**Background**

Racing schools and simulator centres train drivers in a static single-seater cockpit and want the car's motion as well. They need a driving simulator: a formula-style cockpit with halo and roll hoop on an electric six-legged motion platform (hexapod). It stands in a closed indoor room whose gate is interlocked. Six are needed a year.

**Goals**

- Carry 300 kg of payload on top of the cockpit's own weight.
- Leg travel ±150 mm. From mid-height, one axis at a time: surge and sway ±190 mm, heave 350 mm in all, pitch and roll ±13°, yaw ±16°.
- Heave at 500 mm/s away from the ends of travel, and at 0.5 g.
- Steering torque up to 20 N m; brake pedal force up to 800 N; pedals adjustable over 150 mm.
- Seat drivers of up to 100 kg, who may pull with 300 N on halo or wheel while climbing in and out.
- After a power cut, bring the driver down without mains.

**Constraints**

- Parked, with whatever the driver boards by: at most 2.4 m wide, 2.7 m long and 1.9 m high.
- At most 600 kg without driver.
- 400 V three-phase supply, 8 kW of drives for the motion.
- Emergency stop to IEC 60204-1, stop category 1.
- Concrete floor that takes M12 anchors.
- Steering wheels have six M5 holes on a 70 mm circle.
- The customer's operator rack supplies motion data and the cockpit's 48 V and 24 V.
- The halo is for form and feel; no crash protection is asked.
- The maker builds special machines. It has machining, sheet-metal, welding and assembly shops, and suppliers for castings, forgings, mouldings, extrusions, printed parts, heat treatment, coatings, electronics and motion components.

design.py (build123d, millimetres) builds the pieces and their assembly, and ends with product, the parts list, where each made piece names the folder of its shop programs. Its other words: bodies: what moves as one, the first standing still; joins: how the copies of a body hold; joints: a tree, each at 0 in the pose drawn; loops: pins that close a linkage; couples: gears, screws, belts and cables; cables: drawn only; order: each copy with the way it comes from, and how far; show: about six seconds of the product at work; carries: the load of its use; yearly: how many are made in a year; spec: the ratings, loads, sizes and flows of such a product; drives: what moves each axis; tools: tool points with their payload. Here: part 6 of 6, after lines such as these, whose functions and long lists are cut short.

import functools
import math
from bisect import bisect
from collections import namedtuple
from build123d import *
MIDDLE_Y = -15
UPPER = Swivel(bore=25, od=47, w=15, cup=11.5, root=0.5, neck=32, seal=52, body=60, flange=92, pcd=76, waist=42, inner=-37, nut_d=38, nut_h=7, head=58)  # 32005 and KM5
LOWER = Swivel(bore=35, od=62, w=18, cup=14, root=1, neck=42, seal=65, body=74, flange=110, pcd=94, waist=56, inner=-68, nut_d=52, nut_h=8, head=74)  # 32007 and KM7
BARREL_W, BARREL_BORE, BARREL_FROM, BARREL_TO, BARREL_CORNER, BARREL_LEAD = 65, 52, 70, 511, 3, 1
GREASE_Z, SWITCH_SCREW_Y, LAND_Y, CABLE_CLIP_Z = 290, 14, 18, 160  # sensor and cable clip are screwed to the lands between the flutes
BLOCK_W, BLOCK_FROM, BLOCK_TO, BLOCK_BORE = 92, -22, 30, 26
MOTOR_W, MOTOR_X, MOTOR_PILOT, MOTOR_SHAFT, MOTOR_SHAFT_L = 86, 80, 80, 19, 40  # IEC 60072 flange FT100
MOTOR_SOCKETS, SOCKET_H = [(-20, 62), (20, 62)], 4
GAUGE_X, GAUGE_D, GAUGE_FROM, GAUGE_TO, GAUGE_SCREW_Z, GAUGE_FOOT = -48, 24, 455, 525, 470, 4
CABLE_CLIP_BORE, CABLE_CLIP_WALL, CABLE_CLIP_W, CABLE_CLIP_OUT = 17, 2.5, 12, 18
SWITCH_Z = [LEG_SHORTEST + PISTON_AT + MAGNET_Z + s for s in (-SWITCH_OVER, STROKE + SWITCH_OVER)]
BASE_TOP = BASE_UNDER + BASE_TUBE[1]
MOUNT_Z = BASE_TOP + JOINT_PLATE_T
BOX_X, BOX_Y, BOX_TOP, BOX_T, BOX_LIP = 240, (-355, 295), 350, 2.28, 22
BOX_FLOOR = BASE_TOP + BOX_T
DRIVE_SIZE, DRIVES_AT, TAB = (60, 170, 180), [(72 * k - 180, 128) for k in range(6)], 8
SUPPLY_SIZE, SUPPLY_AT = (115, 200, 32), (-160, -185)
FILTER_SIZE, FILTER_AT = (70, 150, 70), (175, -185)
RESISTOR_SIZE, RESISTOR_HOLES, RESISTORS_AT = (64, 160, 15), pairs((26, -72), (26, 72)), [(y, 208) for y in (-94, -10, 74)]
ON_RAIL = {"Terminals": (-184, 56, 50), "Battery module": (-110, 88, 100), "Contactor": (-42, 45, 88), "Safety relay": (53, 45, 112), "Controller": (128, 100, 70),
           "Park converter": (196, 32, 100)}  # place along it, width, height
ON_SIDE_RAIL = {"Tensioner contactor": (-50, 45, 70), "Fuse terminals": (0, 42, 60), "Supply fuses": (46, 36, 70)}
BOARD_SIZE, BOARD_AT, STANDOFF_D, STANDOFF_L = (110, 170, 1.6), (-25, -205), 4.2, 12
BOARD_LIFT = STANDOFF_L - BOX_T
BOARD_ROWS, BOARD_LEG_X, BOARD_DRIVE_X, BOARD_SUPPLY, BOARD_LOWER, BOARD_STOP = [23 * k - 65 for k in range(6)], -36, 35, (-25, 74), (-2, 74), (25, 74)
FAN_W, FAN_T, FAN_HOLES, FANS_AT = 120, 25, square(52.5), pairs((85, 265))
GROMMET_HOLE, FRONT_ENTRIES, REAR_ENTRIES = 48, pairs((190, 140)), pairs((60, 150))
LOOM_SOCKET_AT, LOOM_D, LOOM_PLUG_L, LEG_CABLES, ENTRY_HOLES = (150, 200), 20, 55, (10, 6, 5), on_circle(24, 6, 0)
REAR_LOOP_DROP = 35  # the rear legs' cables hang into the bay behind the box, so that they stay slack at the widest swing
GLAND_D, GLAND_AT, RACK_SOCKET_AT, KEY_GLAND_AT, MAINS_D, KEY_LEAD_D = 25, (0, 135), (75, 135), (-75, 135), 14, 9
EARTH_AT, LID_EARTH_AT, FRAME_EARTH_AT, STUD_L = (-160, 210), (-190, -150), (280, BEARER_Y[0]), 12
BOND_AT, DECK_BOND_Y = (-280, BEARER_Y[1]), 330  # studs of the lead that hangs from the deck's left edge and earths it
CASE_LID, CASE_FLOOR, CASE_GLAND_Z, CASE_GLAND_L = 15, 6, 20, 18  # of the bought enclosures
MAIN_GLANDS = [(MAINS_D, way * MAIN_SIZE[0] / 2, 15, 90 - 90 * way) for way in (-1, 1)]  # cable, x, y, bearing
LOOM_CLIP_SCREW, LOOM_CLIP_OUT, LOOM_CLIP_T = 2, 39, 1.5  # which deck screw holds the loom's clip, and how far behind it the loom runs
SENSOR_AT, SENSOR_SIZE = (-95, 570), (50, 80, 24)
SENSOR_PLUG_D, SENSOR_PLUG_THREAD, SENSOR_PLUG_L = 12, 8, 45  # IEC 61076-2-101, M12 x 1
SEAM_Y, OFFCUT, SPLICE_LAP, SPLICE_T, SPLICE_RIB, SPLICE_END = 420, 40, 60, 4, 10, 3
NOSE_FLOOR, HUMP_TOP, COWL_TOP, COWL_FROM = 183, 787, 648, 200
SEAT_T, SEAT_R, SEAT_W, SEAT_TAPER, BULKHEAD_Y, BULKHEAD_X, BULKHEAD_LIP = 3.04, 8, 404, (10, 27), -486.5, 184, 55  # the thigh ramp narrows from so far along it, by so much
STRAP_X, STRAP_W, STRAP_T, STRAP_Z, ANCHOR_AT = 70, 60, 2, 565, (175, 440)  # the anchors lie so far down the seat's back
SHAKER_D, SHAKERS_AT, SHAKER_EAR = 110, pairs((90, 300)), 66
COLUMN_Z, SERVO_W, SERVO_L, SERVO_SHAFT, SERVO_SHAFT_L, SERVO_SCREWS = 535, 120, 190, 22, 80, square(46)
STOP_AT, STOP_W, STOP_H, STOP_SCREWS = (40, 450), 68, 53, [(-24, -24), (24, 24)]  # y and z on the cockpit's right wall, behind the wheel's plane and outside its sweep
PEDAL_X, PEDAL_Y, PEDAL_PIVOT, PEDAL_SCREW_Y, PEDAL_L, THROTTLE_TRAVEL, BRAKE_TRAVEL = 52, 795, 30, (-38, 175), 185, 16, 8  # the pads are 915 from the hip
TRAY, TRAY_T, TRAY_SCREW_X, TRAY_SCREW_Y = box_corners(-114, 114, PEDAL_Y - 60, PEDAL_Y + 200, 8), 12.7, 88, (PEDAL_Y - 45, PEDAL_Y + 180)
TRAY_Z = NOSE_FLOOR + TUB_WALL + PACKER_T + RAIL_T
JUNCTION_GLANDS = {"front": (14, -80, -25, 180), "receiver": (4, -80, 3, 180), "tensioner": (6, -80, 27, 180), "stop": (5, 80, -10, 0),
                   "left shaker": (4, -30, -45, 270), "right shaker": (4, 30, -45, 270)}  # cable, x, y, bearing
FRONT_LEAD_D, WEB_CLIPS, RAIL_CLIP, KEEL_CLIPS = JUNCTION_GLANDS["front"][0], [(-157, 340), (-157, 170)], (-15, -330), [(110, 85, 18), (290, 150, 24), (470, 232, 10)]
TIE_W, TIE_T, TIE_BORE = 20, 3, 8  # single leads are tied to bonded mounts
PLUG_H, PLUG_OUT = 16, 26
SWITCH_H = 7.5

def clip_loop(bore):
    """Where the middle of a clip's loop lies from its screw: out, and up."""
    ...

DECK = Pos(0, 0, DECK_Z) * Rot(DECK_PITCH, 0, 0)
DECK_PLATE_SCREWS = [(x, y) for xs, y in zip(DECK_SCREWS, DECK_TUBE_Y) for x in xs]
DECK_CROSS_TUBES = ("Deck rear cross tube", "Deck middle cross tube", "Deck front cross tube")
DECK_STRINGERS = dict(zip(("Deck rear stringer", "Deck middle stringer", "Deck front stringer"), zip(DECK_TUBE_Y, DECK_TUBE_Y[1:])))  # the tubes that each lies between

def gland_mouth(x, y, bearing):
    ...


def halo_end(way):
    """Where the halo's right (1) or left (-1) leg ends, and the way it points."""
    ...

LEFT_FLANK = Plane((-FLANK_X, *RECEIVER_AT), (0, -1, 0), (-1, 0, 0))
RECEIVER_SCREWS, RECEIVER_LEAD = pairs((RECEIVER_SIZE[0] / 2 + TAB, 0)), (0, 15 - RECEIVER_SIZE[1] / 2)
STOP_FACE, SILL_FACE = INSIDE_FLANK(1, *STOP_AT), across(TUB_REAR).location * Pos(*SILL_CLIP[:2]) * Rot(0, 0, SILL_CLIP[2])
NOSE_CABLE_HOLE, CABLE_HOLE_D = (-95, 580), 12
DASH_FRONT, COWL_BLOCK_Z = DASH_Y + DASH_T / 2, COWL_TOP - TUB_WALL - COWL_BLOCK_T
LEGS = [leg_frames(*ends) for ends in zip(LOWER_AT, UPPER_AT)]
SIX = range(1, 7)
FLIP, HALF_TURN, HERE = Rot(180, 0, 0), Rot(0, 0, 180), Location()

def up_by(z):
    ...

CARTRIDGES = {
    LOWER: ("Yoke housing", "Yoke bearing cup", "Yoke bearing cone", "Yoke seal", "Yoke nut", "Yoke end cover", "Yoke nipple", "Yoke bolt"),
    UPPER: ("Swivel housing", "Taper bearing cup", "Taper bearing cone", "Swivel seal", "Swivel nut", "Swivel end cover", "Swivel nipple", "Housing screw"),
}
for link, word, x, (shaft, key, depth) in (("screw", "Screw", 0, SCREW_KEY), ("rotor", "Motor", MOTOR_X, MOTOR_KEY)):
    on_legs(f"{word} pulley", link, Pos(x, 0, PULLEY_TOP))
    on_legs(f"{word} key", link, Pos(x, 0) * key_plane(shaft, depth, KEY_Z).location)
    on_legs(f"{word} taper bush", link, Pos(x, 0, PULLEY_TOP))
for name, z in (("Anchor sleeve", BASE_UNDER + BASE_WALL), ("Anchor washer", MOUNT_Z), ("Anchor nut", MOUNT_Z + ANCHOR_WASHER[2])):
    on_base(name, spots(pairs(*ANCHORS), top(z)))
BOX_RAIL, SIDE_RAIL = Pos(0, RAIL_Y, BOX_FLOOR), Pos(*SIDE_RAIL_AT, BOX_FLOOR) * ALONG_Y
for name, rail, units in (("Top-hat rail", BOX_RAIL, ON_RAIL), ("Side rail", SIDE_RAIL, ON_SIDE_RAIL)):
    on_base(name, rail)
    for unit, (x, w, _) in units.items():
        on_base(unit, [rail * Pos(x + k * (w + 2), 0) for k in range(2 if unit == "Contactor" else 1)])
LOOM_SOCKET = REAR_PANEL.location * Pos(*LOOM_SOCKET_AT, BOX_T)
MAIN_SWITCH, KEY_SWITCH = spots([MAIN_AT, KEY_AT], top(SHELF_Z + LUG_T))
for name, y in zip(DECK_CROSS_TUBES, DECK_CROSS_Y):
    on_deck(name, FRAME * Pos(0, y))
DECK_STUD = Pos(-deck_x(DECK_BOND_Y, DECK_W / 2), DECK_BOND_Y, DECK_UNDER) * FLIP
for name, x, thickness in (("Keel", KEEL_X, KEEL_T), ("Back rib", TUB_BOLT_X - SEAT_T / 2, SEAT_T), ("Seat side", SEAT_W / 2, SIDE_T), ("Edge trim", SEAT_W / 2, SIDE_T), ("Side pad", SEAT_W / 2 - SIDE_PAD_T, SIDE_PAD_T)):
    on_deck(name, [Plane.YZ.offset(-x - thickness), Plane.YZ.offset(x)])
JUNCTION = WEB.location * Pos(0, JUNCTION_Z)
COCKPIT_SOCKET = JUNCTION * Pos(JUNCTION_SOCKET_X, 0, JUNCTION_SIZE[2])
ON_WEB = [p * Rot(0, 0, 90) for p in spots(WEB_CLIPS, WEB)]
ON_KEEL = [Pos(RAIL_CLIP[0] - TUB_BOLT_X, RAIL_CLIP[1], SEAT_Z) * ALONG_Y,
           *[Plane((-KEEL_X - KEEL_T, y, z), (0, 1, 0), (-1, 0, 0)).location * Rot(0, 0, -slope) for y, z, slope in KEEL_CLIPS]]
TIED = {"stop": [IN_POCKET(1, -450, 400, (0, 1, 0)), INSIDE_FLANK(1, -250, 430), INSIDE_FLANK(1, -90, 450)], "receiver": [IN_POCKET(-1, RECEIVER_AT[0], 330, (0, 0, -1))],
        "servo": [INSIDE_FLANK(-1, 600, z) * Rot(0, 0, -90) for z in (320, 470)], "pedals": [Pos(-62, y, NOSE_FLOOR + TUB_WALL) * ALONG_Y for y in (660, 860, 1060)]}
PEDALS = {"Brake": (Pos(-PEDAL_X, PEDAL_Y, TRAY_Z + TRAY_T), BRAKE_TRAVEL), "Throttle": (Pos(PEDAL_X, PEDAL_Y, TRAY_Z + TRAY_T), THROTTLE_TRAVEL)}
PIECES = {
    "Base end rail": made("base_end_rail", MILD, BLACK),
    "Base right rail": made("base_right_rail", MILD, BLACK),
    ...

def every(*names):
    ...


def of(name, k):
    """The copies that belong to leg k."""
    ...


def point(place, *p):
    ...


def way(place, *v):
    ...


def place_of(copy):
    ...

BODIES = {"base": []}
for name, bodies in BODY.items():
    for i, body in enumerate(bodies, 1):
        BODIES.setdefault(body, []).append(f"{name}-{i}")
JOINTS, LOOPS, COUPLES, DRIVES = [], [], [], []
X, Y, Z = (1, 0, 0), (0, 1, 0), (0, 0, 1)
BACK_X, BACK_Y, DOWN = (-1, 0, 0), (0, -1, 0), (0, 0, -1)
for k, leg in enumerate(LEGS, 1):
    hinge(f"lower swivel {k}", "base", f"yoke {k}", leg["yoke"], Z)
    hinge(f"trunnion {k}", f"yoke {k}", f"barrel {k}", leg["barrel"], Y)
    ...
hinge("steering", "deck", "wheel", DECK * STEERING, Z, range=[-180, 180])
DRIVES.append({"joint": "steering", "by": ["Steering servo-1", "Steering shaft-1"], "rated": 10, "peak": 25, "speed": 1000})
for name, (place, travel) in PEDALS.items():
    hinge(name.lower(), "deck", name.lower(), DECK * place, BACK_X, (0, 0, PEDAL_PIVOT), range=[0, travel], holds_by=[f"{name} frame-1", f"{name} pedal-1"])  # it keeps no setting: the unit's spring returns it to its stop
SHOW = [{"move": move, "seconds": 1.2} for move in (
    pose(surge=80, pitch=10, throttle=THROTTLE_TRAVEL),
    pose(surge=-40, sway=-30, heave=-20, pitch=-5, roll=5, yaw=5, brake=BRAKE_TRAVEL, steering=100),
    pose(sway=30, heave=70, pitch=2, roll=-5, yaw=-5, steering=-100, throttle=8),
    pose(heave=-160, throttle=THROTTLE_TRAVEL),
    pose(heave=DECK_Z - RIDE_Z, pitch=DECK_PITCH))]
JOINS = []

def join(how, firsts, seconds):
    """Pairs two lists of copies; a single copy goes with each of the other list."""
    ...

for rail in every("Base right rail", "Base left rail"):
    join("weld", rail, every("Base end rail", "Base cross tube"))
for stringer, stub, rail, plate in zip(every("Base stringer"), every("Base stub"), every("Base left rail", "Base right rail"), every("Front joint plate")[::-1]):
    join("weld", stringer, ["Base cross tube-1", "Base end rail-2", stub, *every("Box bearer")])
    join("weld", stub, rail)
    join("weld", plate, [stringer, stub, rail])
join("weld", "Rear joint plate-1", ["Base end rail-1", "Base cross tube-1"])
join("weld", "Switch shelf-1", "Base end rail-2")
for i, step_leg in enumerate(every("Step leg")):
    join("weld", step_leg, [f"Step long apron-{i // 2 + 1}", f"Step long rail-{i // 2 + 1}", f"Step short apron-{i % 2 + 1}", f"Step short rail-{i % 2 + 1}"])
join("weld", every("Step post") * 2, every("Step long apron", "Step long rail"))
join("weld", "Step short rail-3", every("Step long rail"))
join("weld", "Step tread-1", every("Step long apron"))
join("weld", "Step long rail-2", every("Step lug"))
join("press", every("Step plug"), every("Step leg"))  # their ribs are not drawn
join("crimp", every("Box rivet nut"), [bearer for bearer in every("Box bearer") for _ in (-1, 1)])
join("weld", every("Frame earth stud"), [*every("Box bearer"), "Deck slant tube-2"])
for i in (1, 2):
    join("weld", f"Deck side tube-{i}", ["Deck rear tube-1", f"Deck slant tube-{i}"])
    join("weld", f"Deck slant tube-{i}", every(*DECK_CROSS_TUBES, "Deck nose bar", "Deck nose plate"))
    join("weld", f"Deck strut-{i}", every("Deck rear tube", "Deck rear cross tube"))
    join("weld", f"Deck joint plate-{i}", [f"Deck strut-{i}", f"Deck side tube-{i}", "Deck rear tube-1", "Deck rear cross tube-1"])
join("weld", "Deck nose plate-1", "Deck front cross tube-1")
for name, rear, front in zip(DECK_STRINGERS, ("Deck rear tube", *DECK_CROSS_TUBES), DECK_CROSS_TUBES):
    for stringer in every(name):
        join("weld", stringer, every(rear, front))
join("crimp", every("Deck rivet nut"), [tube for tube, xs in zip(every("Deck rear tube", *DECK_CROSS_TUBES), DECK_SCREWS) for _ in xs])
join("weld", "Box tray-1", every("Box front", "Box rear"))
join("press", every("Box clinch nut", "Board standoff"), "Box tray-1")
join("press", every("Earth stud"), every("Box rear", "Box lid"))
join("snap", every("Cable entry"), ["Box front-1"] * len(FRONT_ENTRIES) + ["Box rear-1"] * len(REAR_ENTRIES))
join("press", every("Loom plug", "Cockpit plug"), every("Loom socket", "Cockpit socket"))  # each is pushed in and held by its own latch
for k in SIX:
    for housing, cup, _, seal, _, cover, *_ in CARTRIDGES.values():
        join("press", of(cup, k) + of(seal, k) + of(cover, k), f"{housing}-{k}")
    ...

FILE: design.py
join("snap", every(*ON_RAIL), "Top-hat rail-1")
join("snap", every(*ON_SIDE_RAIL), "Side rail-1")
join("press", every("Insert", "Stop insert"), "Tub cell-1")  # melted in with a hot tool
join("glue", "Tub nose-1", "Tub cell-1")  # structural methacrylate for polyamides
for moulding in every("Tub cell", "Tub nose"):
    join("glue", every("Left splice", "Right splice"), moulding)
join("weld", every("Floor rail", "Pedal rail"), every("Keel"))
join("glue", every("Tub sleeve", "Floor washer"), every("Floor rail"))  # only until the bolts are in
join("press", every("Hoop clinch nut"), "Hoop base-1")
join("press", every("Bulkhead clinch nut"), "Seat bulkhead-1")
join("glue", every("Tie mount"), ["Tub cell-1" if p.position.Y < SEAM_Y else "Tub nose-1" for places in TIED.values() for p in places])
join("glue", every("Edge trim"), every("Seat side"))
join("weld", every("Back rib", "Seat side"), "Seat pan-1")
join("glue", every("Halo foot", "Halo pillar"), "Halo-1")
join("glue", every("Back pad", "Seat pad", "Thigh pad"), "Seat pan-1")
join("glue", every("Side pad", "Head pad"), every("Seat side", "Seat bulkhead"))
join("glue", every("Wheel grip"), "Wheel plate-1")
join("clamp", "Steering column-1", "Steering shaft-1")


# ---------------------------------------------------------------- order of assembly
def put(names, direction=Z, travel=100, place=HERE):
    return [{"put": [names] if isinstance(names, str) else names, "from": way(place, *direction), "travel": travel}]


def each(names, direction=Z, travel=100, place=HERE):
    """One after the other, all from the same side."""
    return [step for name in names for step in put(name, direction, travel, place)]


def axial(names, travel, direction=Z):
    """Each along its own axis; those that come the same way go in one step."""
    ways = {}
    for name in [names] if isinstance(names, str) else names:
        ways.setdefault(tuple(round(v, 6) + 0 for v in way(place_of(name), *direction)), []).append(name)
    return [{"put": group, "from": list(v), "travel": travel} for v, group in ways.items()]


def group(name, steps):
    return [{"group": name, "steps": [{"put": steps[0]["put"]}, *steps[1:]]}]


def routed(names, *moves):
    return [{"put": names, "path": [way(DECK, *m) for m in moves]}]


def opened(names, how="opened"):
    return [{"put": names, "in_place": how}]


def cartridge_steps(k, swivel, spindle):
    """A swivel is built, preloaded, shut and greased on the bench, and then screwed in."""
    housing, cups, cones, seal, nut, cover, nipple, screws = (of(name, k) for name in CARTRIDGES[swivel])
    at, name = place_of(housing[0]), f"{spindle.lower()} cartridge {k}"
    steps = (put(housing) + put([cups[0], cones[0]], Z, 30, at) + put(seal, Z, 12, at) + put(of(spindle, k), Z, 100, at) + put([cups[1], cones[1]], DOWN, 40, at) + put(nut, DOWN, 22, at)
             + put(cover, DOWN, 10, at) + axial(nipple, 10))
    return group(name, steps) + put(f"@{name}", Z, 100, at) + axial(screws, 30)


def cylinder_steps(k):
    leg, my = LEGS[k - 1]["barrel"], lambda *names: [c for name in names for c in of(name, k)]
    up, down = lambda names, travel=60: put(names, Z, travel, leg), lambda names, travel=60: put(names, DOWN, travel, leg)
    ram = (up(my("Ball screw", "Ball nut")) + up(my("Piston"), 320) + axial(my("Nut screw"), 25) + up(my("Screw steady"), 20) + up(my("Steady circlip"), 10) + opened(my("Guide band"))
           + axial(my("Guide key"), 15) + axial(my("Switch magnet", "Piston nipple"), 12) + up(my("Rod"), 220))
    nose = up(my("Nose cap")) + down(my("Rod bush"), 30) + up(my("Rod wiper"), 15) + down(my("Nose buffer"), 15)
    head = (up(my("Rod head")) + axial(my("Spin bush"), 15) + up(my("Rod eye")) + down(my("Eye shim"), 30) + down(my("Eye washer"), 30) + down(my("Eye nut"), 25)
            + put(my("Eye bearing cup", "Eye needles"), Y, 30, LEGS[k - 1]["eye"]) + axial(my("Clevis washer"), 10))
    belt_drive = (down(my("Screw pulley", "Motor pulley")) + down(my("Screw taper bush", "Motor taper bush"), 35)
                  + opened(my("Belt"), "wound"))  # the belt cannot pass the flanges, so all go on together
    gauge = (up(my("Sensor bracket"), 90) + axial(my("Bracket screw"), 30) + axial(my("Bracket nut"), 12) + put(my("Stroke sensor", "Scale rod"), BACK_X, 30, leg)
             + axial(my("Stroke sensor screw"), 25) + axial(my("Scale rod screw"), 20))
    steps = up(my("Trunnion block"))
    for cup, needles in zip(my("Trunnion bearing cup"), my("Trunnion needles")):
        steps += put([cup, needles], Z, 20, place_of(cup))
    for rings in list(zip(my("Thrust bearing outer"), my("Thrust bearing inner")))[::-1]:
        steps += down(list(rings), 25)
    steps += (axial(my("Trunnion washer"), 10) + up(my("Screw seal"), 35) + up(my("Screw collar"), 40) + up(my("Rear cap")) + up(my("Rear buffer"), 35)
              + group(f"ram {k}", ram) + up([f"@ram {k}"], 160) + down(my("Screw lock nut"), 45) + up(my("Barrel"), 720)
              + down(my("Bearing shim")) + down(my("Motor plate")) + axial(my("Tie screw"), 130) + group(f"nose {k}", nose) + up([f"@nose {k}"], 290) + axial(my("Nose screw"), 40)
              + group(f"rod end {k}", head) + up([f"@rod end {k}"]) + up(my("Servo motor", "Motor shaft")) + axial(my("Motor screw"), 30) + axial(my("Screw key", "Motor key"), 8)
              + group(f"belt drive {k}", belt_drive) + down([f"@belt drive {k}"], 35) + down(my("Belt cover"), 40) + axial(my("Cover screw"), 45)
              + axial(my("Grease plug", "Breather"), 12) + axial(my("Limit switch"), 15) + axial(my("Switch screw"), 18) + axial(my("Cable clip"), 15) + axial(my("Cable clip screw"), 12)
              + gauge + axial(my("Eye nipple"), 10) + axial(my("Motor plug"), 15))
    return group(f"cylinder {k}", steps)


def yoke_steps(k):
    steps = put(of("Yoke foot", k)) + put(of("Cheek dowel", k), Z, 20) + put(of("Yoke cheek", k)) + axial(of("Cheek screw", k), 35)
    return cartridge_steps(k, LOWER, "Yoke spindle") + group(f"yoke {k}", steps) + put(f"@yoke {k}", Z, 30) + axial(of("Spindle screw", k), 30)


def ties(names, travel=30):
    return axial(every(*names.split(", ")), travel)


BASE_STEPS = (each(every("Base end rail", "Base right rail", "Base left rail", "Base cross tube", "Base stringer", "Base stub", "Box bearer")) + ties("Anchor sleeve", 85) + put(every("Rear joint plate", "Front joint plate"))
              + put("Switch shelf-1", Y, 30) + ties("Bolt sleeve, Box rivet nut", 85) + axial(every("Frame earth stud")[:2], 15) + put(every("Corner plate"))
              + ties("Corner bolt, Lug bolt", 110) + ties("Corner nut", 15) + put(every("Levelling foot"), DOWN, 180) + [s for k in SIX for s in yoke_steps(k)])
STEP_STEPS = each(every("Step leg", "Step long rail", "Step short rail", "Step post", "Step long apron", "Step short apron"), Z, 280) + put(every("Step lug"), X, 80) + put(every("Step tread")) + put(every("Step plug"), DOWN, 25)
BOX_STEPS = (put(every("Box tray")) + put(every("Box clinch nut", "Board standoff"), DOWN, 15) + put(every("Box front"), Y, 20) + put(every("Box rear"), BACK_Y, 20) + axial("Earth stud-1", 15, DOWN)
             + axial("Earth tag-1", 15) + axial("Earth nut-1", 15) + ties("Cable entry", 12) + ties("Mains gland, Key gland, Rack socket, Loom socket") + ties("Gland nut") + ties("Fan") + ties("Fan screw", 40)
             + ties("Fan nut", 12) + ties("Braking resistor") + ties("Resistor screw", 15))
LID_STEPS = put(every("Box lid")) + axial("Earth stud-2", 15, DOWN) + axial("Earth tag-2", 15) + axial("Earth nut-2", 15)
BOX_FITTING = (ties("Box screw", 270) + put(every("Top-hat rail", "Side rail", "Servo drive", "Power supply", "Mains filter"), Z, 270) + ties("Unit screw", 270)
               + axial(every("Earth tag")[2:4], 15) + axial(every("Earth nut")[2:4], 15)
               + put(every(*ON_RAIL, *ON_SIDE_RAIL), Z, 270) + put(every("Interface board"), Z, 270) + ties("Board screw", 270) + group("lid", LID_STEPS) + put("@lid", Z, 20) + ties("Lid screw", 12))
DECK_STEPS = each(every("Deck rear tube", "Deck side tube", "Deck slant tube", *DECK_CROSS_TUBES, *DECK_STRINGERS, "Deck strut", "Deck nose bar", "Deck joint plate", "Deck nose plate"), DOWN, 70, DECK)
for k in SIX:
    DECK_STEPS += cartridge_steps(k, UPPER, "Clevis")
DECK_STEPS += axial("Frame earth stud-3", 15) + axial("Earth tag-5", 15) + axial("Earth nut-5", 15)
DECK_STEPS += ties("Deck rivet nut", 20) + put(every("Deck plate"), Z, 30, DECK) + ties("Loom clip") + ties("Deck screw", 25) + ties("Motion sensor") + ties("Sensor screw", 12)
PEDAL_STEPS = put(every("Pedal tray")) + [s for name in PEDALS for s in put(every(f"{name} frame", f"{name} pedal"), Z, 30, DECK)] + ties("Pedal screw", 20)
WHEEL_STEPS = (put(every("Quick release")) + axial("Steering column-1", 20, DOWN) + ties("Hub screw", 20) + ties("Wheel plate") + ties("Wheel screw", 15) + axial(every("Wheel grip"), 35, X)
               + ties("Wheel display") + axial("Shift paddles-1", 60, Y) + ties("Display screw", 18))
SEAT_STEPS = (put(every("Seat pan")) + put(every("Back rib"), DOWN, 50, DECK) + put("Seat side-1", BACK_X, 20, DECK) + put("Seat side-2", X, 20, DECK) + ties("Harness fitting") + ties("Harness bolt")
              + ties("Harness backing", 20) + ties("Harness nut", 20) + ties("Seat pad") + ties("Back pad") + ties("Thigh pad")
              + put(every("Edge trim"), (0, 1, 1), 30, DECK) + put("Side pad-1", X, 20, DECK) + put("Side pad-2", BACK_X, 20, DECK))
HOOP_STEPS = put(every("Hoop base")) + ties("Hoop clinch nut", 10)
BULKHEAD_STEPS = (put(every("Seat bulkhead")) + ties("Bulkhead clinch nut", 10) + ties("Belt tensioner, Shaker, Junction box") + ties("Bulkhead screw", 15) + ties("Cockpit socket")
                  + ties("Bulkhead clip") + ties("Bulkhead clip screw", 15))
HALO_STEPS = put(every("Halo")) + [s for w, foot in zip((-1, 1), every("Halo foot")) for s in put(foot, tuple(halo_end(w)[1]), 45, DECK)] + put(every("Halo pillar"), DOWN, 50, DECK)

DASH_STEPS = (put(every("Dash bulkhead")) + put(every("Steering servo", "Steering shaft"), Y, 90, DECK) + ties("Servo screw") + put(every("Cowl block"), Y, 20, DECK)
              + ties("Cowl screw", 25))
STOP_WAY = way(STOP_FACE, 0, 0, 280), (0, 0, 400)  # down the middle of the cockpit, and out to its wall
TUB_STEPS = put(every("Tub cell"))
for splice, inward in zip(every("Left splice", "Right splice"), (1, -1)):  # they go in through the cockpit
    TUB_STEPS += routed([splice], (0, -250, -55), (120 * inward, -250, 0), (0, 0, 800))
TUB_STEPS += put("Tub nose-1", Y, 100, DECK) + ties("Insert, Stop insert", 12) + ties("Blanking screw", 12)
for mount, (x, y, _) in zip(every("Tie mount"), [p.position for places in TIED.values() for p in places]):
    TUB_STEPS += routed([mount], (-x, 0, 0), (0, -100 - y, 0), (0, 0, 500)) if y < SEAM_Y else axial(mount, 15)
for n, inward in ((1, 1), (2, -1)):  # the packers go in through the front opening, the keels through the rear one
    keel = put(f"Keel-{n}") + put([f"Floor rail-{n}", f"Pedal rail-{n}"], DOWN, 20, DECK) + each([every(name)[n - 1::2] for name in ("Tub sleeve", "Floor washer")], DOWN, 20, DECK)
    if n == 1:
        keel += ties("Keel clip", 15) + ties("Keel clip screw", 15)
    TUB_STEPS += routed([f"Pedal rail packer-{n}"], (0, 0, 80), (50 * inward, 0, 0), (0, 700, 0)) + group(f"keel {n}", keel) + routed([f"@keel {n}"], (0, 0, 222), (0, -1950, 0))
TUB_STEPS += (ties("Pedal rail bolt") + group("pedals", PEDAL_STEPS) + routed(["@pedals"], (0, 0, 22), (0, 600, 0)) + ties("Tray screw")
             + group("dash", DASH_STEPS) + routed(["@dash"], (0, -650, 0), (0, 0, 650)) + ties("Dash screw", 20)
             + routed(every("Stop station", "Stop button"), *STOP_WAY) + routed(every("Stop screw"), *STOP_WAY)
             + group("bulkhead", BULKHEAD_STEPS) + routed(["@bulkhead"], (0, 140, 0), (0, 0, 850)) + group("seat", SEAT_STEPS) + routed(["@seat"], (0, 20, 20), (0, 0, 850))
             + put(every("Seat screw")[:4], Z, 850, DECK) + routed(every("Seat screw")[4:], (0, 0, 20), (0, -90, 0), (0, 0, 300), (0, -300, 0))
             + put("Bulkhead packer-1", BACK_Y, 60, DECK) + ties("Bulkhead top screw", 20)
             + routed(every("Seat back screw"), (0, 40, 0), (0, 0, 300)) + ties("Seat nut", 300) + ties("Head pad") + opened(every("Harness"), "threaded")
             + group("wheel", WHEEL_STEPS) + routed(["@wheel"], (0, -90, 0), (0, 0, 300)) + ties("Column set screw", 150) + routed(every("Column pinch screw"), (0, 0, 40), (0, -80, 0), (0, 0, 150))
             + group("hoop base", HOOP_STEPS) + put("@hoop base", Z, 30, DECK) + ties("Hoop base screw", 15) + ties("Roll hoop") + ties("Hoop screw", 12)
             + group("halo", HALO_STEPS) + put("@halo", Z, 60, DECK) + ties("Halo screw, Pillar screw", 50)
             + ties("Receiver, Sill clip") + ties("Receiver screw, Sill clip screw", 15))
ORDER = put(every("Floor plate")) + group("base", BASE_STEPS) + put("@base") + ties("Anchor stud", 180) + ties("Foot nut", 90)
ORDER += axial(every("Anchor shims"), 80, BACK_Y) + ties("Anchor washer", 90) + ties("Anchor nut", 90) + group("box", BOX_STEPS) + put("@box") + BOX_FITTING
ORDER += each([every("Main switch", "Main switch handle"), every("Lowering switch", "Lowering key")]) + ties("Shelf screw", 110)
for k, leg in enumerate(LEGS, 1):
    ORDER += cylinder_steps(k) + put(f"@cylinder {k}", Z, 260) + axial(of("Trunnion pin", k), 35) + axial(of("Trunnion nipple", k), 12) + axial(of("Pin screw", k), 22)
# The deck hangs from a hoist and the legs rest on trestles until their pins are in; each rod is run out to meet its fork. A leg is changed the same way.
ORDER += group("deck", DECK_STEPS) + put("@deck", Z, 80, DECK)
for k in SIX:
    ORDER += axial(f"Clevis pin-{k}", 100) + axial(of("Pin circlip", k), 12)
ORDER += group("tub", TUB_STEPS) + put("@tub", Z, 60, DECK) + routed(every("Tub bolt"), (0, 0, -110), (0, -900, 0)) + group("step", STEP_STEPS) + put("@step") + ties("Lug nut", 15)
ORDER += ties("Loom plug, Sensor plug") + ties("Cockpit plug", 250)

# ---------------------------------------------------------------- cables
# 400 V three-phase, 20 A: orange floor cable, main switch with its breaker (IEC 60204-1, 5.3), gland, terminals, filter, two contactors in series, six drives (4.7 A rated, 14 A peak), all in 4 x 2.5 mm2.
#   Earth goes from the terminals to the stud in the box's rear wall, from there to the studs of lid and base frame, from the frame to the deck, and to each motor in its own cable.
#   Each drive feeds its motor through 4 x 1.5 mm2, with a pair for the brake in the same cable, and reads its encoder through a second one. The DC link shares three braking resistors.
# 24 V, 14.6 A, from the enclosed supply behind two 4 A fuses, through the battery module. Five fuse terminals share it out: interface board 5 A (six brakes of 0.5 A, switches, stroke sensors),
#   the drives' logic 4 A, controller 2 A, safety relay and contactor coils 2 A, fans 1 A.
#   The interface board carries 24 V only and has no processor. It passes each leg's two limit switches and its stroke sensor (one five-core cable) to that leg's drive, switches each brake
#   from that drive's own brake output, with a clamp that lets it close in 25 ms, and puts the six drives' ready contacts in series.
#   A drive trips when its stroke sensor and its encoder disagree, as they do when a belt jumps. Over the last 30 mm of a stroke it holds the leg under 200 mm/s.
#   The brakes hold through the belts, so these are looked at twice a year and changed every third; a leg whose belt broke would run in onto its buffer.
# The operator's rack, which is left out, plugs into the box's socket. It brings the controller's data, and the cockpit's fused 48 V (steering servo, 10 A),
#   24 V (tensioner, receiver, sensor, 10 A), shaker and data lines, which climb in the loom. The tensioner's 24 V passes the tensioner contactor on the way.
# The stop button lies in both channels of the safety relay, in series with the operator's, the room's gate, the drives' ready contacts and the resistors' cut-outs.
#   At once the relay drops the tensioner contactor, takes the steering servo's torque off and has the drives ramp to rest and close their brakes (stop category 1).
#   Its delayed contacts then take the six drives' safe torque off, and drop the two contactors and the brakes' 24 V.
#   The deck can swing to 120 from the step, so the step lies inside the gate: the legs only run while that is shut, and the driver boards with the deck parked and braked.
# After a power cut or a drive fault, the lowering key parks the deck. While it is held, the safety relay passes over the gate and the ready chain, but not the stop buttons,
#   and the controller levels the deck and runs it down at 20 mm/s. Without mains, battery module and park converter keep 24 V up and feed the DC link with 48 V: 20 A for 20 s.
#   If a drive is dead, the other five level the deck at that leg's length. The controller then pulses its brake open through the board; it sinks against its shorted windings, and they follow.
# Cores that run side by side are drawn as one cable; the plugs on drives and board, and the moulded joints where a switch's lead branches off, are left off
CABLES = []


def cable(d, *runs, finish="black rubber"):
    """Each run is a body, a frame and points in it."""
    stops = [(body, Vector(point(place, *p))) for body, place, *points in runs for p in points]
    legs = [(b[1] - a[1]).normalized() for a, b in zip(stops, stops[1:])]
    CABLES.append({"d": d, "finish": finish, "through": [[body, list(p), list((u + v).normalized())] for (body, p), u, v in zip(stops, [legs[0], *legs], [*legs, legs[-1]])]})


def in_box(d, *points, finish="black rubber"):
    cable(d, ("base", up_by(BOX_FLOOR), *points), finish=finish)


def terminal(name, end, dx=0):
    """A terminal of a unit on one of the rails, and a point above it."""
    rail, (x, _, h) = (BOX_RAIL, ON_RAIL[name]) if name in ON_RAIL else (SIDE_RAIL, ON_SIDE_RAIL[name])
    return [point(up_by(-BOX_FLOOR) * rail, x + dx, y * end, 0.7 * h + z) for y, z in ((33, 0), (36, 45))]


def rising(x, y, z):
    """A socket that looks up, and a point above it."""
    return [(x, y, z), (x, y, z + 30)]


def wire(d, first, last, *between):
    in_box(d, *first, *between, *last[::-1])


DRIVE_TOP, BOARD_TOP = DRIVE_SIZE[2] + 12, BOARD_LIFT + BOARD_SIZE[2] + 10  # the mouths of their sockets, over the box's floor
on_board = lambda x, y: rising(BOARD_AT[0] + x, BOARD_AT[1] + y, BOARD_TOP)
on_drive = lambda n, dy: rising(DRIVES_AT[n][0] + 14, DRIVES_AT[n][1] + dy, DRIVE_SIZE[2])
on_supply = lambda dy: rising(SUPPLY_AT[0] - 6, SUPPLY_AT[1] + dy, SUPPLY_SIZE[2] + 12)
on_filter = lambda end: rising(FILTER_AT[0] - 6, FILTER_AT[1] + 37 * end, FILTER_SIZE[2] + 12)
DRIVE_OF_LEG, IN_CLIP = (2, 3, 5, 4, 1, 0), [(0, -3.4), (0, 5), (-5.2, 2.5)]
CLIP_X, CLIP_Y, BELLY_X = -(BARREL_W + CABLE_CLIP_BORE) / 2 - CABLE_CLIP_WALL, LAND_Y + CABLE_CLIP_OUT, -(BARREL_W + SWITCH_H) / 2
for k, leg in enumerate(LEGS, 1):
    barrel, inward = leg["barrel"], leg["inward"]
    on_barrel = lambda *points: (f"barrel {k}", barrel, *[(x, inward * y, z) for x, y, z in points])
    hand, rear = math.copysign(1, barrel.position.X), k < 3
    (entry_x, entry_z), wall, out = (REAR_ENTRIES if rear else FRONT_ENTRIES)[hand > 0], BOX_Y[not rear], -1 if rear else 1
    drive_x, drive_y = DRIVES_AT[DRIVE_OF_LEG[k - 1]]
    for n, d in enumerate(LEG_CABLES):  # motor with brake, encoder, limit switches with stroke sensor
        u, v = ENTRY_HOLES[2 * n + k % 2]
        x, z, lane = entry_x + u, entry_z + v, 12 * n
        through = [(x, wall + out * y, z) for y in (-25, -10, 20, 45)]
        foot = point(leg["yoke"], -60 - lane, inward * (150 + lane), 22)
        bend = Vector(hand * (290 + lane), wall + 75 + lane + 40 * (k in (4, 5)), MOUNT_Z + 22)
        floor = [tuple(Vector(foot) - (0, 0, REAR_LOOP_DROP))] if rear else [tuple(bend + (Vector(foot) - bend) * share) for share in (0, 0.6, 1)]
        cx, cy = CLIP_X + IN_CLIP[n][0], CLIP_Y + IN_CLIP[n][1]
        clip = [(-35 - lane, 125 + lane, 45), (-45 - lane / 2, 70 + lane, 90), *[(cx, cy, CABLE_CLIP_Z + dz) for dz in (-20, 0, 14)]]  # the loop before the clip takes the swing of the leg
        if n < 2:
            y, z0 = drive_y + out * (64 - 43 * n), BOX_FLOOR + DRIVE_TOP
            start = [(drive_x - 6, y, z0), (drive_x - 6, y + out * 12, z0 + 32)]
            start += [(drive_x - 6 + lane, y - 42, z0 + 40), (x, -60, 300 - lane), (x, wall + 85, z + 35)] if rear else [(x, wall - 62, 285 - lane), (x, wall - 58, z + 40)]
            plug_y, plug_z = MOTOR_SOCKETS[n]
            px, pz = MOTOR_X + MOTOR_W / 2 + SOCKET_H + PLUG_H / 2, BLOCK_FROM + plug_z + PLUG_OUT
            end = [(-28, 50 + lane, 205), (25, 52 + lane, 215), (90, 25 + 2 * lane, 180), (px - 5, plug_y + 8, pz + 60), (px, plug_y, pz + 12), (px, plug_y, pz)]
        else:
            start = [(u, v, w + BOX_FLOOR) for u, v, w in on_board(BOARD_LEG_X, BOARD_ROWS[k - 1])]
            start += [(x, wall + 60, z + 12)] if rear else [(hand * 195, -70, 290), (hand * 212, 40, 318), (hand * 212, 190, 318), (x, wall - 62, 255), (x, wall - 58, z + 40)]
            branches = [(BELLY_X - 4, 26, CABLE_CLIP_Z + 50), (BELLY_X - 4, 24, SWITCH_Z[1] - 70)]
            end = [*branches, (GAUGE_X, 9, GAUGE_FROM - 25), (GAUGE_X, 8, GAUGE_FROM)]
            cable(3, on_barrel(branches[0], (BELLY_X, 12, CABLE_CLIP_Z + 62), (BELLY_X, 0, CABLE_CLIP_Z + 45), (BELLY_X, 0, SWITCH_Z[0] + 9)))
            cable(3, on_barrel(branches[1], (BELLY_X, 2, SWITCH_Z[1] - 30), (BELLY_X, 0, SWITCH_Z[1] - 9)))
        cable(d, ("base", HERE, *start, *through, *floor), on_barrel(*clip, *end))
    wire(6, on_board(BOARD_DRIVE_X, BOARD_ROWS[k - 1]), on_drive(DRIVE_OF_LEG[k - 1], -72), (drive_x / 2, -70, 170), (drive_x + 14, 15, 222))
MAINS, (SWITCH_IN, SWITCH_OUT) = "#d9791c rubber", [MAIN_SWITCH * gland_mouth(*at).location for _, *at in MAIN_GLANDS]
cable(MAINS_D, ("base", HERE, (-1300, 585, 8), (-1000, 690, 8), (-880, 725, 25)), ("base", SWITCH_IN, (0, 0, 25), (0, 0, 0)), finish=MAINS)
cable(MAINS_D, ("base", SWITCH_OUT, (0, 0, 0), (0, 0, 25), (0, 0, 130)), ("base", HERE, (-200, 715, 100), (-60, 600, 112), *[(0, y, GLAND_AT[1]) for y in (400, 330, 290, 280)],
      (0, 250, 150), (0, 235, 190), (0, 228, 275), (-5, 200, 316), (-30, 150, 327), (-120, 60, 318), (-172, 26, 260)),
      ("base", up_by(BOX_FLOOR), *terminal("Terminals", 1)[::-1]), finish=MAINS)
cable(KEY_LEAD_D, ("base", KEY_SWITCH, *[(STOP_W / 2 + x, 0, CASE_GLAND_Z) for x in (0, 25)]),
      ("base", HERE, (-220, 660, 100), (-120, 580, 105), *[(KEY_GLAND_AT[0], y, KEY_GLAND_AT[1]) for y in (400, 335, 290, 280)], (-74, 251, 148), (-68, 236, 180), (-55, 232, 225), (-42, 226, 290), (-36, 180, 322), (0, 90, 318), (36, 35, 285)),
      ("base", up_by(BOX_FLOOR), *terminal("Safety relay", 1, -8)[::-1]))
EARTH_WIRE, BOX_TAG = "#7fb01c rubber", [(EARTH_AT[0] + dx, BOX_Y[0] + dy, EARTH_AT[1] - BOX_FLOOR) for dx, dy in ((20, 28), (6, BOX_T + 3))]
spare_x, spare_z = (a + b for a, b in zip(REAR_ENTRIES[1], ENTRY_HOLES[5]))
in_box(4, *terminal("Terminals", -1, -19), (-180, -120, 110), *BOX_TAG, finish=EARTH_WIRE)
in_box(4, (LID_EARTH_AT[0] + 6, LID_EARTH_AT[1], BOX_TOP - BOX_T - BOX_FLOOR - 3), (-165, -140, 225), (-170, -110, 170), (-185, -170, 130), (-170, -260, 130), *BOX_TAG, finish=EARTH_WIRE)  # slack to lift the lid
in_box(4, (FRAME_EARTH_AT[0], FRAME_EARTH_AT[1] - 6, 2), (270, -365, 10), (190, -410, 14), *[(spare_x, BOX_Y[0] + y, spare_z - BOX_FLOOR) for y in (-35, -15, 10, 25)], (20, -305, 95), (-100, -300, 112), *BOX_TAG,
       finish=EARTH_WIRE)
cable(5, ("deck", DECK * DECK_STUD, (6, 0, 3), (18, 0, 25)),
      ("base", HERE, *[(x, DECK_BOND_Y, z) for x, z in ((-318, 720), (-330, 590), (-300, 450), (-262, 310), (-262, 235), (-295, 165))],
       (-345, 345, 95), (-340, 420, 20), (-280, 450, 8), (-240, 400, 20), (-260, 330, 85), *[(BOND_AT[0], BOND_AT[1] + y, BASE_TOP + z) for y, z in ((35, 11), (6, 4))]), finish="#e0a020 rubber")
# mains
wire(10, terminal("Terminals", -1), on_filter(-1), (-130, -90, 140), (0, -80, 150), (150, -190, 140))
wire(10, on_filter(1), terminal("Contactor", -1), (110, -100, 145))
wire(10, terminal("Contactor", 1), terminal("Contactor", -1, 47))
wire(10, terminal("Contactor", 1, 47), on_drive(0, -50), (-120, 15, 200))
wire(8, terminal("Terminals", -1, 19), terminal("Supply fuses", 1), (-110, -105, 120), (-40, -120, 135))
wire(8, terminal("Supply fuses", -1), on_supply(50), (20, -140, 125))
for n in range(len(DRIVES_AT) - 1):  # from drive to drive: mains, DC link, safe torque off, and the bus with its 24 V
    for d, dy in ((10, -50), (8, -25), (5, 10), (5, 42)):
        wire(d, on_drive(n, dy), on_drive(n + 1, dy))
for y, z in RESISTORS_AT:
    wire(6, [(BOX_T + RESISTOR_SIZE[2] / 2 - BOX_X + dx, y, z + RESISTOR_SIZE[1] / 2 - BOX_FLOOR + dz) for dx, dz in ((0, 0), (8, 18), (30, 24))], on_drive(0, -25))
# 24 V
wire(7, on_supply(-15), terminal("Battery module", -1, -29), (-160, -130, 115))
wire(7, terminal("Battery module", -1, 29), terminal("Fuse terminals", 1), (-40, -130, 135), (15, -190, 115))
wire(7, terminal("Battery module", -1), terminal("Park converter", -1), (-80, -62, 165), (40, -64, 185), (170, -60, 160))
wire(6, terminal("Park converter", 1), on_drive(5, -25), (192, 24, 195), (186, 60, 232))
wire(4, terminal("Controller", 1, 33), terminal("Park converter", 1, -11))
wire(5, terminal("Fuse terminals", -1, 14), terminal("Safety relay", -1), (100, -110, 130))
wire(5, terminal("Fuse terminals", -1), terminal("Controller", -1, -33), (125, -120, 120))
wire(5, terminal("Fuse terminals", 1, 14), on_board(*BOARD_SUPPLY))
wire(6, terminal("Controller", -1, 33), on_board(*BOARD_LOWER), (110, -75, 125), (20, -105, 120), (-22, -126, 85))
wire(5, terminal("Controller", 1), on_drive(5, 42), (165, 20, 200))
for x, z in FANS_AT:
    wire(3, terminal("Fuse terminals", -1, -14), [(x, BOX_Y[1] - BOX_T - FAN_T, z - BOX_FLOOR), (x * 0.85, 235, 235)], (x * 0.85, -60, 220), (x * 0.85, 100, 240))
# stop circuit
wire(4, terminal("Safety relay", 1, -15), terminal("Contactor", 1, 62))
wire(5, terminal("Safety relay", 1), on_drive(5, 10), (120, 20, 215))
wire(4, terminal("Safety relay", 1, 15), terminal("Controller", 1, -33))
wire(4, terminal("Safety relay", -1, 15), terminal("Tensioner contactor", 1, 15), (60, -150, 135))
wire(5, terminal("Safety relay", -1, -15), on_board(*BOARD_STOP), (15, -100, 110))
# from the rack's socket to the loom's
RACK_END = [(RACK_SOCKET_AT[0], y, z - BOX_FLOOR) for y, z in ((BOX_Y[1] - 24, RACK_SOCKET_AT[1]), (248, 145), (238, 185), (236, 290), (150, 328), (0, 310), (-110, 255))]
LOOM_BACK = [(LOOM_SOCKET_AT[0], BOX_Y[0] + y, LOOM_SOCKET_AT[1] - BOX_FLOOR) for y in (24, 55)]
wire(10, RACK_END, LOOM_BACK, (125, -230, 140))
wire(7, RACK_END[-1:], terminal("Tensioner contactor", 1))
wire(7, terminal("Tensioner contactor", -1), LOOM_BACK)
for name in ("Safety relay", "Controller"):
    wire(5, terminal(name, -1, 7), RACK_END[-1:])


def clamped(place, bore, way=1):
    """The run of a cable through a clip on the deck."""
    return "deck", DECK * place, *[(way * x, *clip_loop(bore)) for x in (-CABLE_CLIP_W, 0, CABLE_CLIP_W)]


def tied(name):
    return [("deck", DECK * place, *[(x, 0, TIE_T + TIE_BORE / 2 + 0.1) for x in (-TIE_W / 2, 0, TIE_W / 2)]) for place in TIED[name]]


def free(*points):
    return "deck", DECK, *points


def lead(name, *runs, **more):
    """A lead from its gland in the junction box."""
    d, *at = JUNCTION_GLANDS[name]
    cable(d, ("deck", DECK * JUNCTION * gland_mouth(*at).location, (0, 0, 0), (0, 0, 12)), *runs, **more)


CLIP_AT = (DECK_PLATE_SCREWS[LOOM_CLIP_SCREW][0], DECK_PLATE_SCREWS[LOOM_CLIP_SCREW][1] - LOOM_CLIP_OUT)
cable(LOOM_D, ("base", LOOM_SOCKET, (0, 0, LOOM_PLUG_L), (3, 0, LOOM_PLUG_L + 18)),
      ("base", HERE, (200, -468, 180), (290, -465, 135), (460, -440, 112), (580, -520, 125), (515, -630, 200), (410, -660, 430)),  # its loop lets the deck go to the end of every stroke
      free(*[(*CLIP_AT, z) for z in (-170, -60, -10, 14, 26)], (376, -668, 80), (326, -733, 134), (235, -778, 175), (160, -776, 187)), clamped(SILL_FACE, LOOM_D, -1),
      free((30, -768, 240), (5, -735, 300), (25, -690, 395)), ("deck", DECK * COCKPIT_SOCKET, (0, -4, LOOM_PLUG_L + 25), (0, 0, LOOM_PLUG_L)))
BRANCH, CAN_Z = (-148, 505, 219), TRAY_Z + TRAY_T + 98
lead("front", free((-158, -501, 400)), *[clamped(p, FRONT_LEAD_D, -1) for p in ON_WEB], free((-188, -497, 110), (-202, -470, 58), (-180, -415, 40)), clamped(ON_KEEL[0], FRONT_LEAD_D),
     free((-156, -240, 18), (-158, -150, 16), (-156, -40, 18), (-152, 30, 38)), *[clamped(p, FRONT_LEAD_D) for p in ON_KEEL[1:]], free(BRANCH))
cable(8, free(BRANCH, (-160, 540, 228), (-198, 588, 268)), *tied("servo"), free((-180, 603, 540), (-90, 612, 555), (-20, 595, COLUMN_Z + 3), (-1, DASH_FRONT + SERVO_L + 15, COLUMN_Z), (0, DASH_FRONT + SERVO_L, COLUMN_Z)))
cable(6, free(BRANCH, (-152, 540, 212), (-148, 570, 201), (-130, 581, 200), (-110, 581, 203), *[(NOSE_CABLE_HOLE[0] - x, NOSE_CABLE_HOLE[1], NOSE_FLOOR + z) for x, z in ((2, 8), (0, -10))],
              *[(*SENSOR_AT, SENSOR_SIZE[2] + SENSOR_PLUG_L + z) for z in (20, 0)]))
PEDAL_BRANCH = (-40, PEDAL_Y + 340, 235)  # the loop lets the tray go to either end
cable(6, free(BRANCH, (-160, 545, 216), (-155, 582, 205), (-130, 600, 200), (-95, 605, 198), (-68, 622, 197)), *tied("pedals"), free((-55, PEDAL_Y + 320, 205), PEDAL_BRANCH))
for x in (-PEDAL_X, PEDAL_X):
    cable(4, free(PEDAL_BRANCH, (x / 2 - 20, PEDAL_Y + 335, 280), (x, PEDAL_Y + 250, CAN_Z), (x, PEDAL_Y + 150, CAN_Z)))
lead("stop", free((200, -520, 425), (295, -505, 402)), tied("stop")[0], free((325, -350, 412)), *tied("stop")[1:], ("deck", DECK * STOP_FACE, *[(-STOP_W / 2 - x, 0, CASE_GLAND_Z) for x in (20, 0)]), finish="#c8b818 rubber")
lead("tensioner", free((-140, -550, 490), (-120, -630, 540), (-75, -655, 580), *[(-60, BULKHEAD_Y - y, STRAP_Z + 20) for y in (140, 125)]), finish="#8a8a8c rubber")
for name, (x, z) in zip(("left shaker", "right shaker"), SHAKERS_AT):
    lead(name, free((x * 0.4, -545, z + 50), (x * 0.75, -570, z + 15), *[(x, BULKHEAD_Y - y, z) for y in (64, 52)]), finish="#b03030 rubber")
lead("receiver", free((-220, -505, 440), (-305, -497, 385)), *tied("receiver"), ("deck", DECK * LEFT_FLANK.location, (0, 5, -32), (0, RECEIVER_LEAD[1] + 6, -28), (*RECEIVER_LEAD, -10), (*RECEIVER_LEAD, 0)))

product = {
    "name": "Formula-cockpit driving simulator on an electric hexapod",
    "yearly": 6,
    "pieces": PIECES,
    "bodies": BODIES,
    "joins": JOINS,
    "joints": JOINTS,
    "loops": LOOPS,
    "couples": COUPLES,
    "drives": DRIVES,
    "tools": [{"on": "Deck plate-1", "at": point(DECK, 0, MIDDLE_Y, 300), "payload_kg": 300}],
    "cables": CABLES,
    "order": ORDER,
    "show": SHOW,
    # It stands by itself; in motion two M12 anchors through each floor plate, which belong to the building, hold it down
    "carries": [{"on": ["Seat pan-1"], "newtons": 1100}, {"on": ["Step tread-1"], "newtons": 1100}],
    "spec": {"grams": 477000, "volts": 400, "watts": 8000},
}
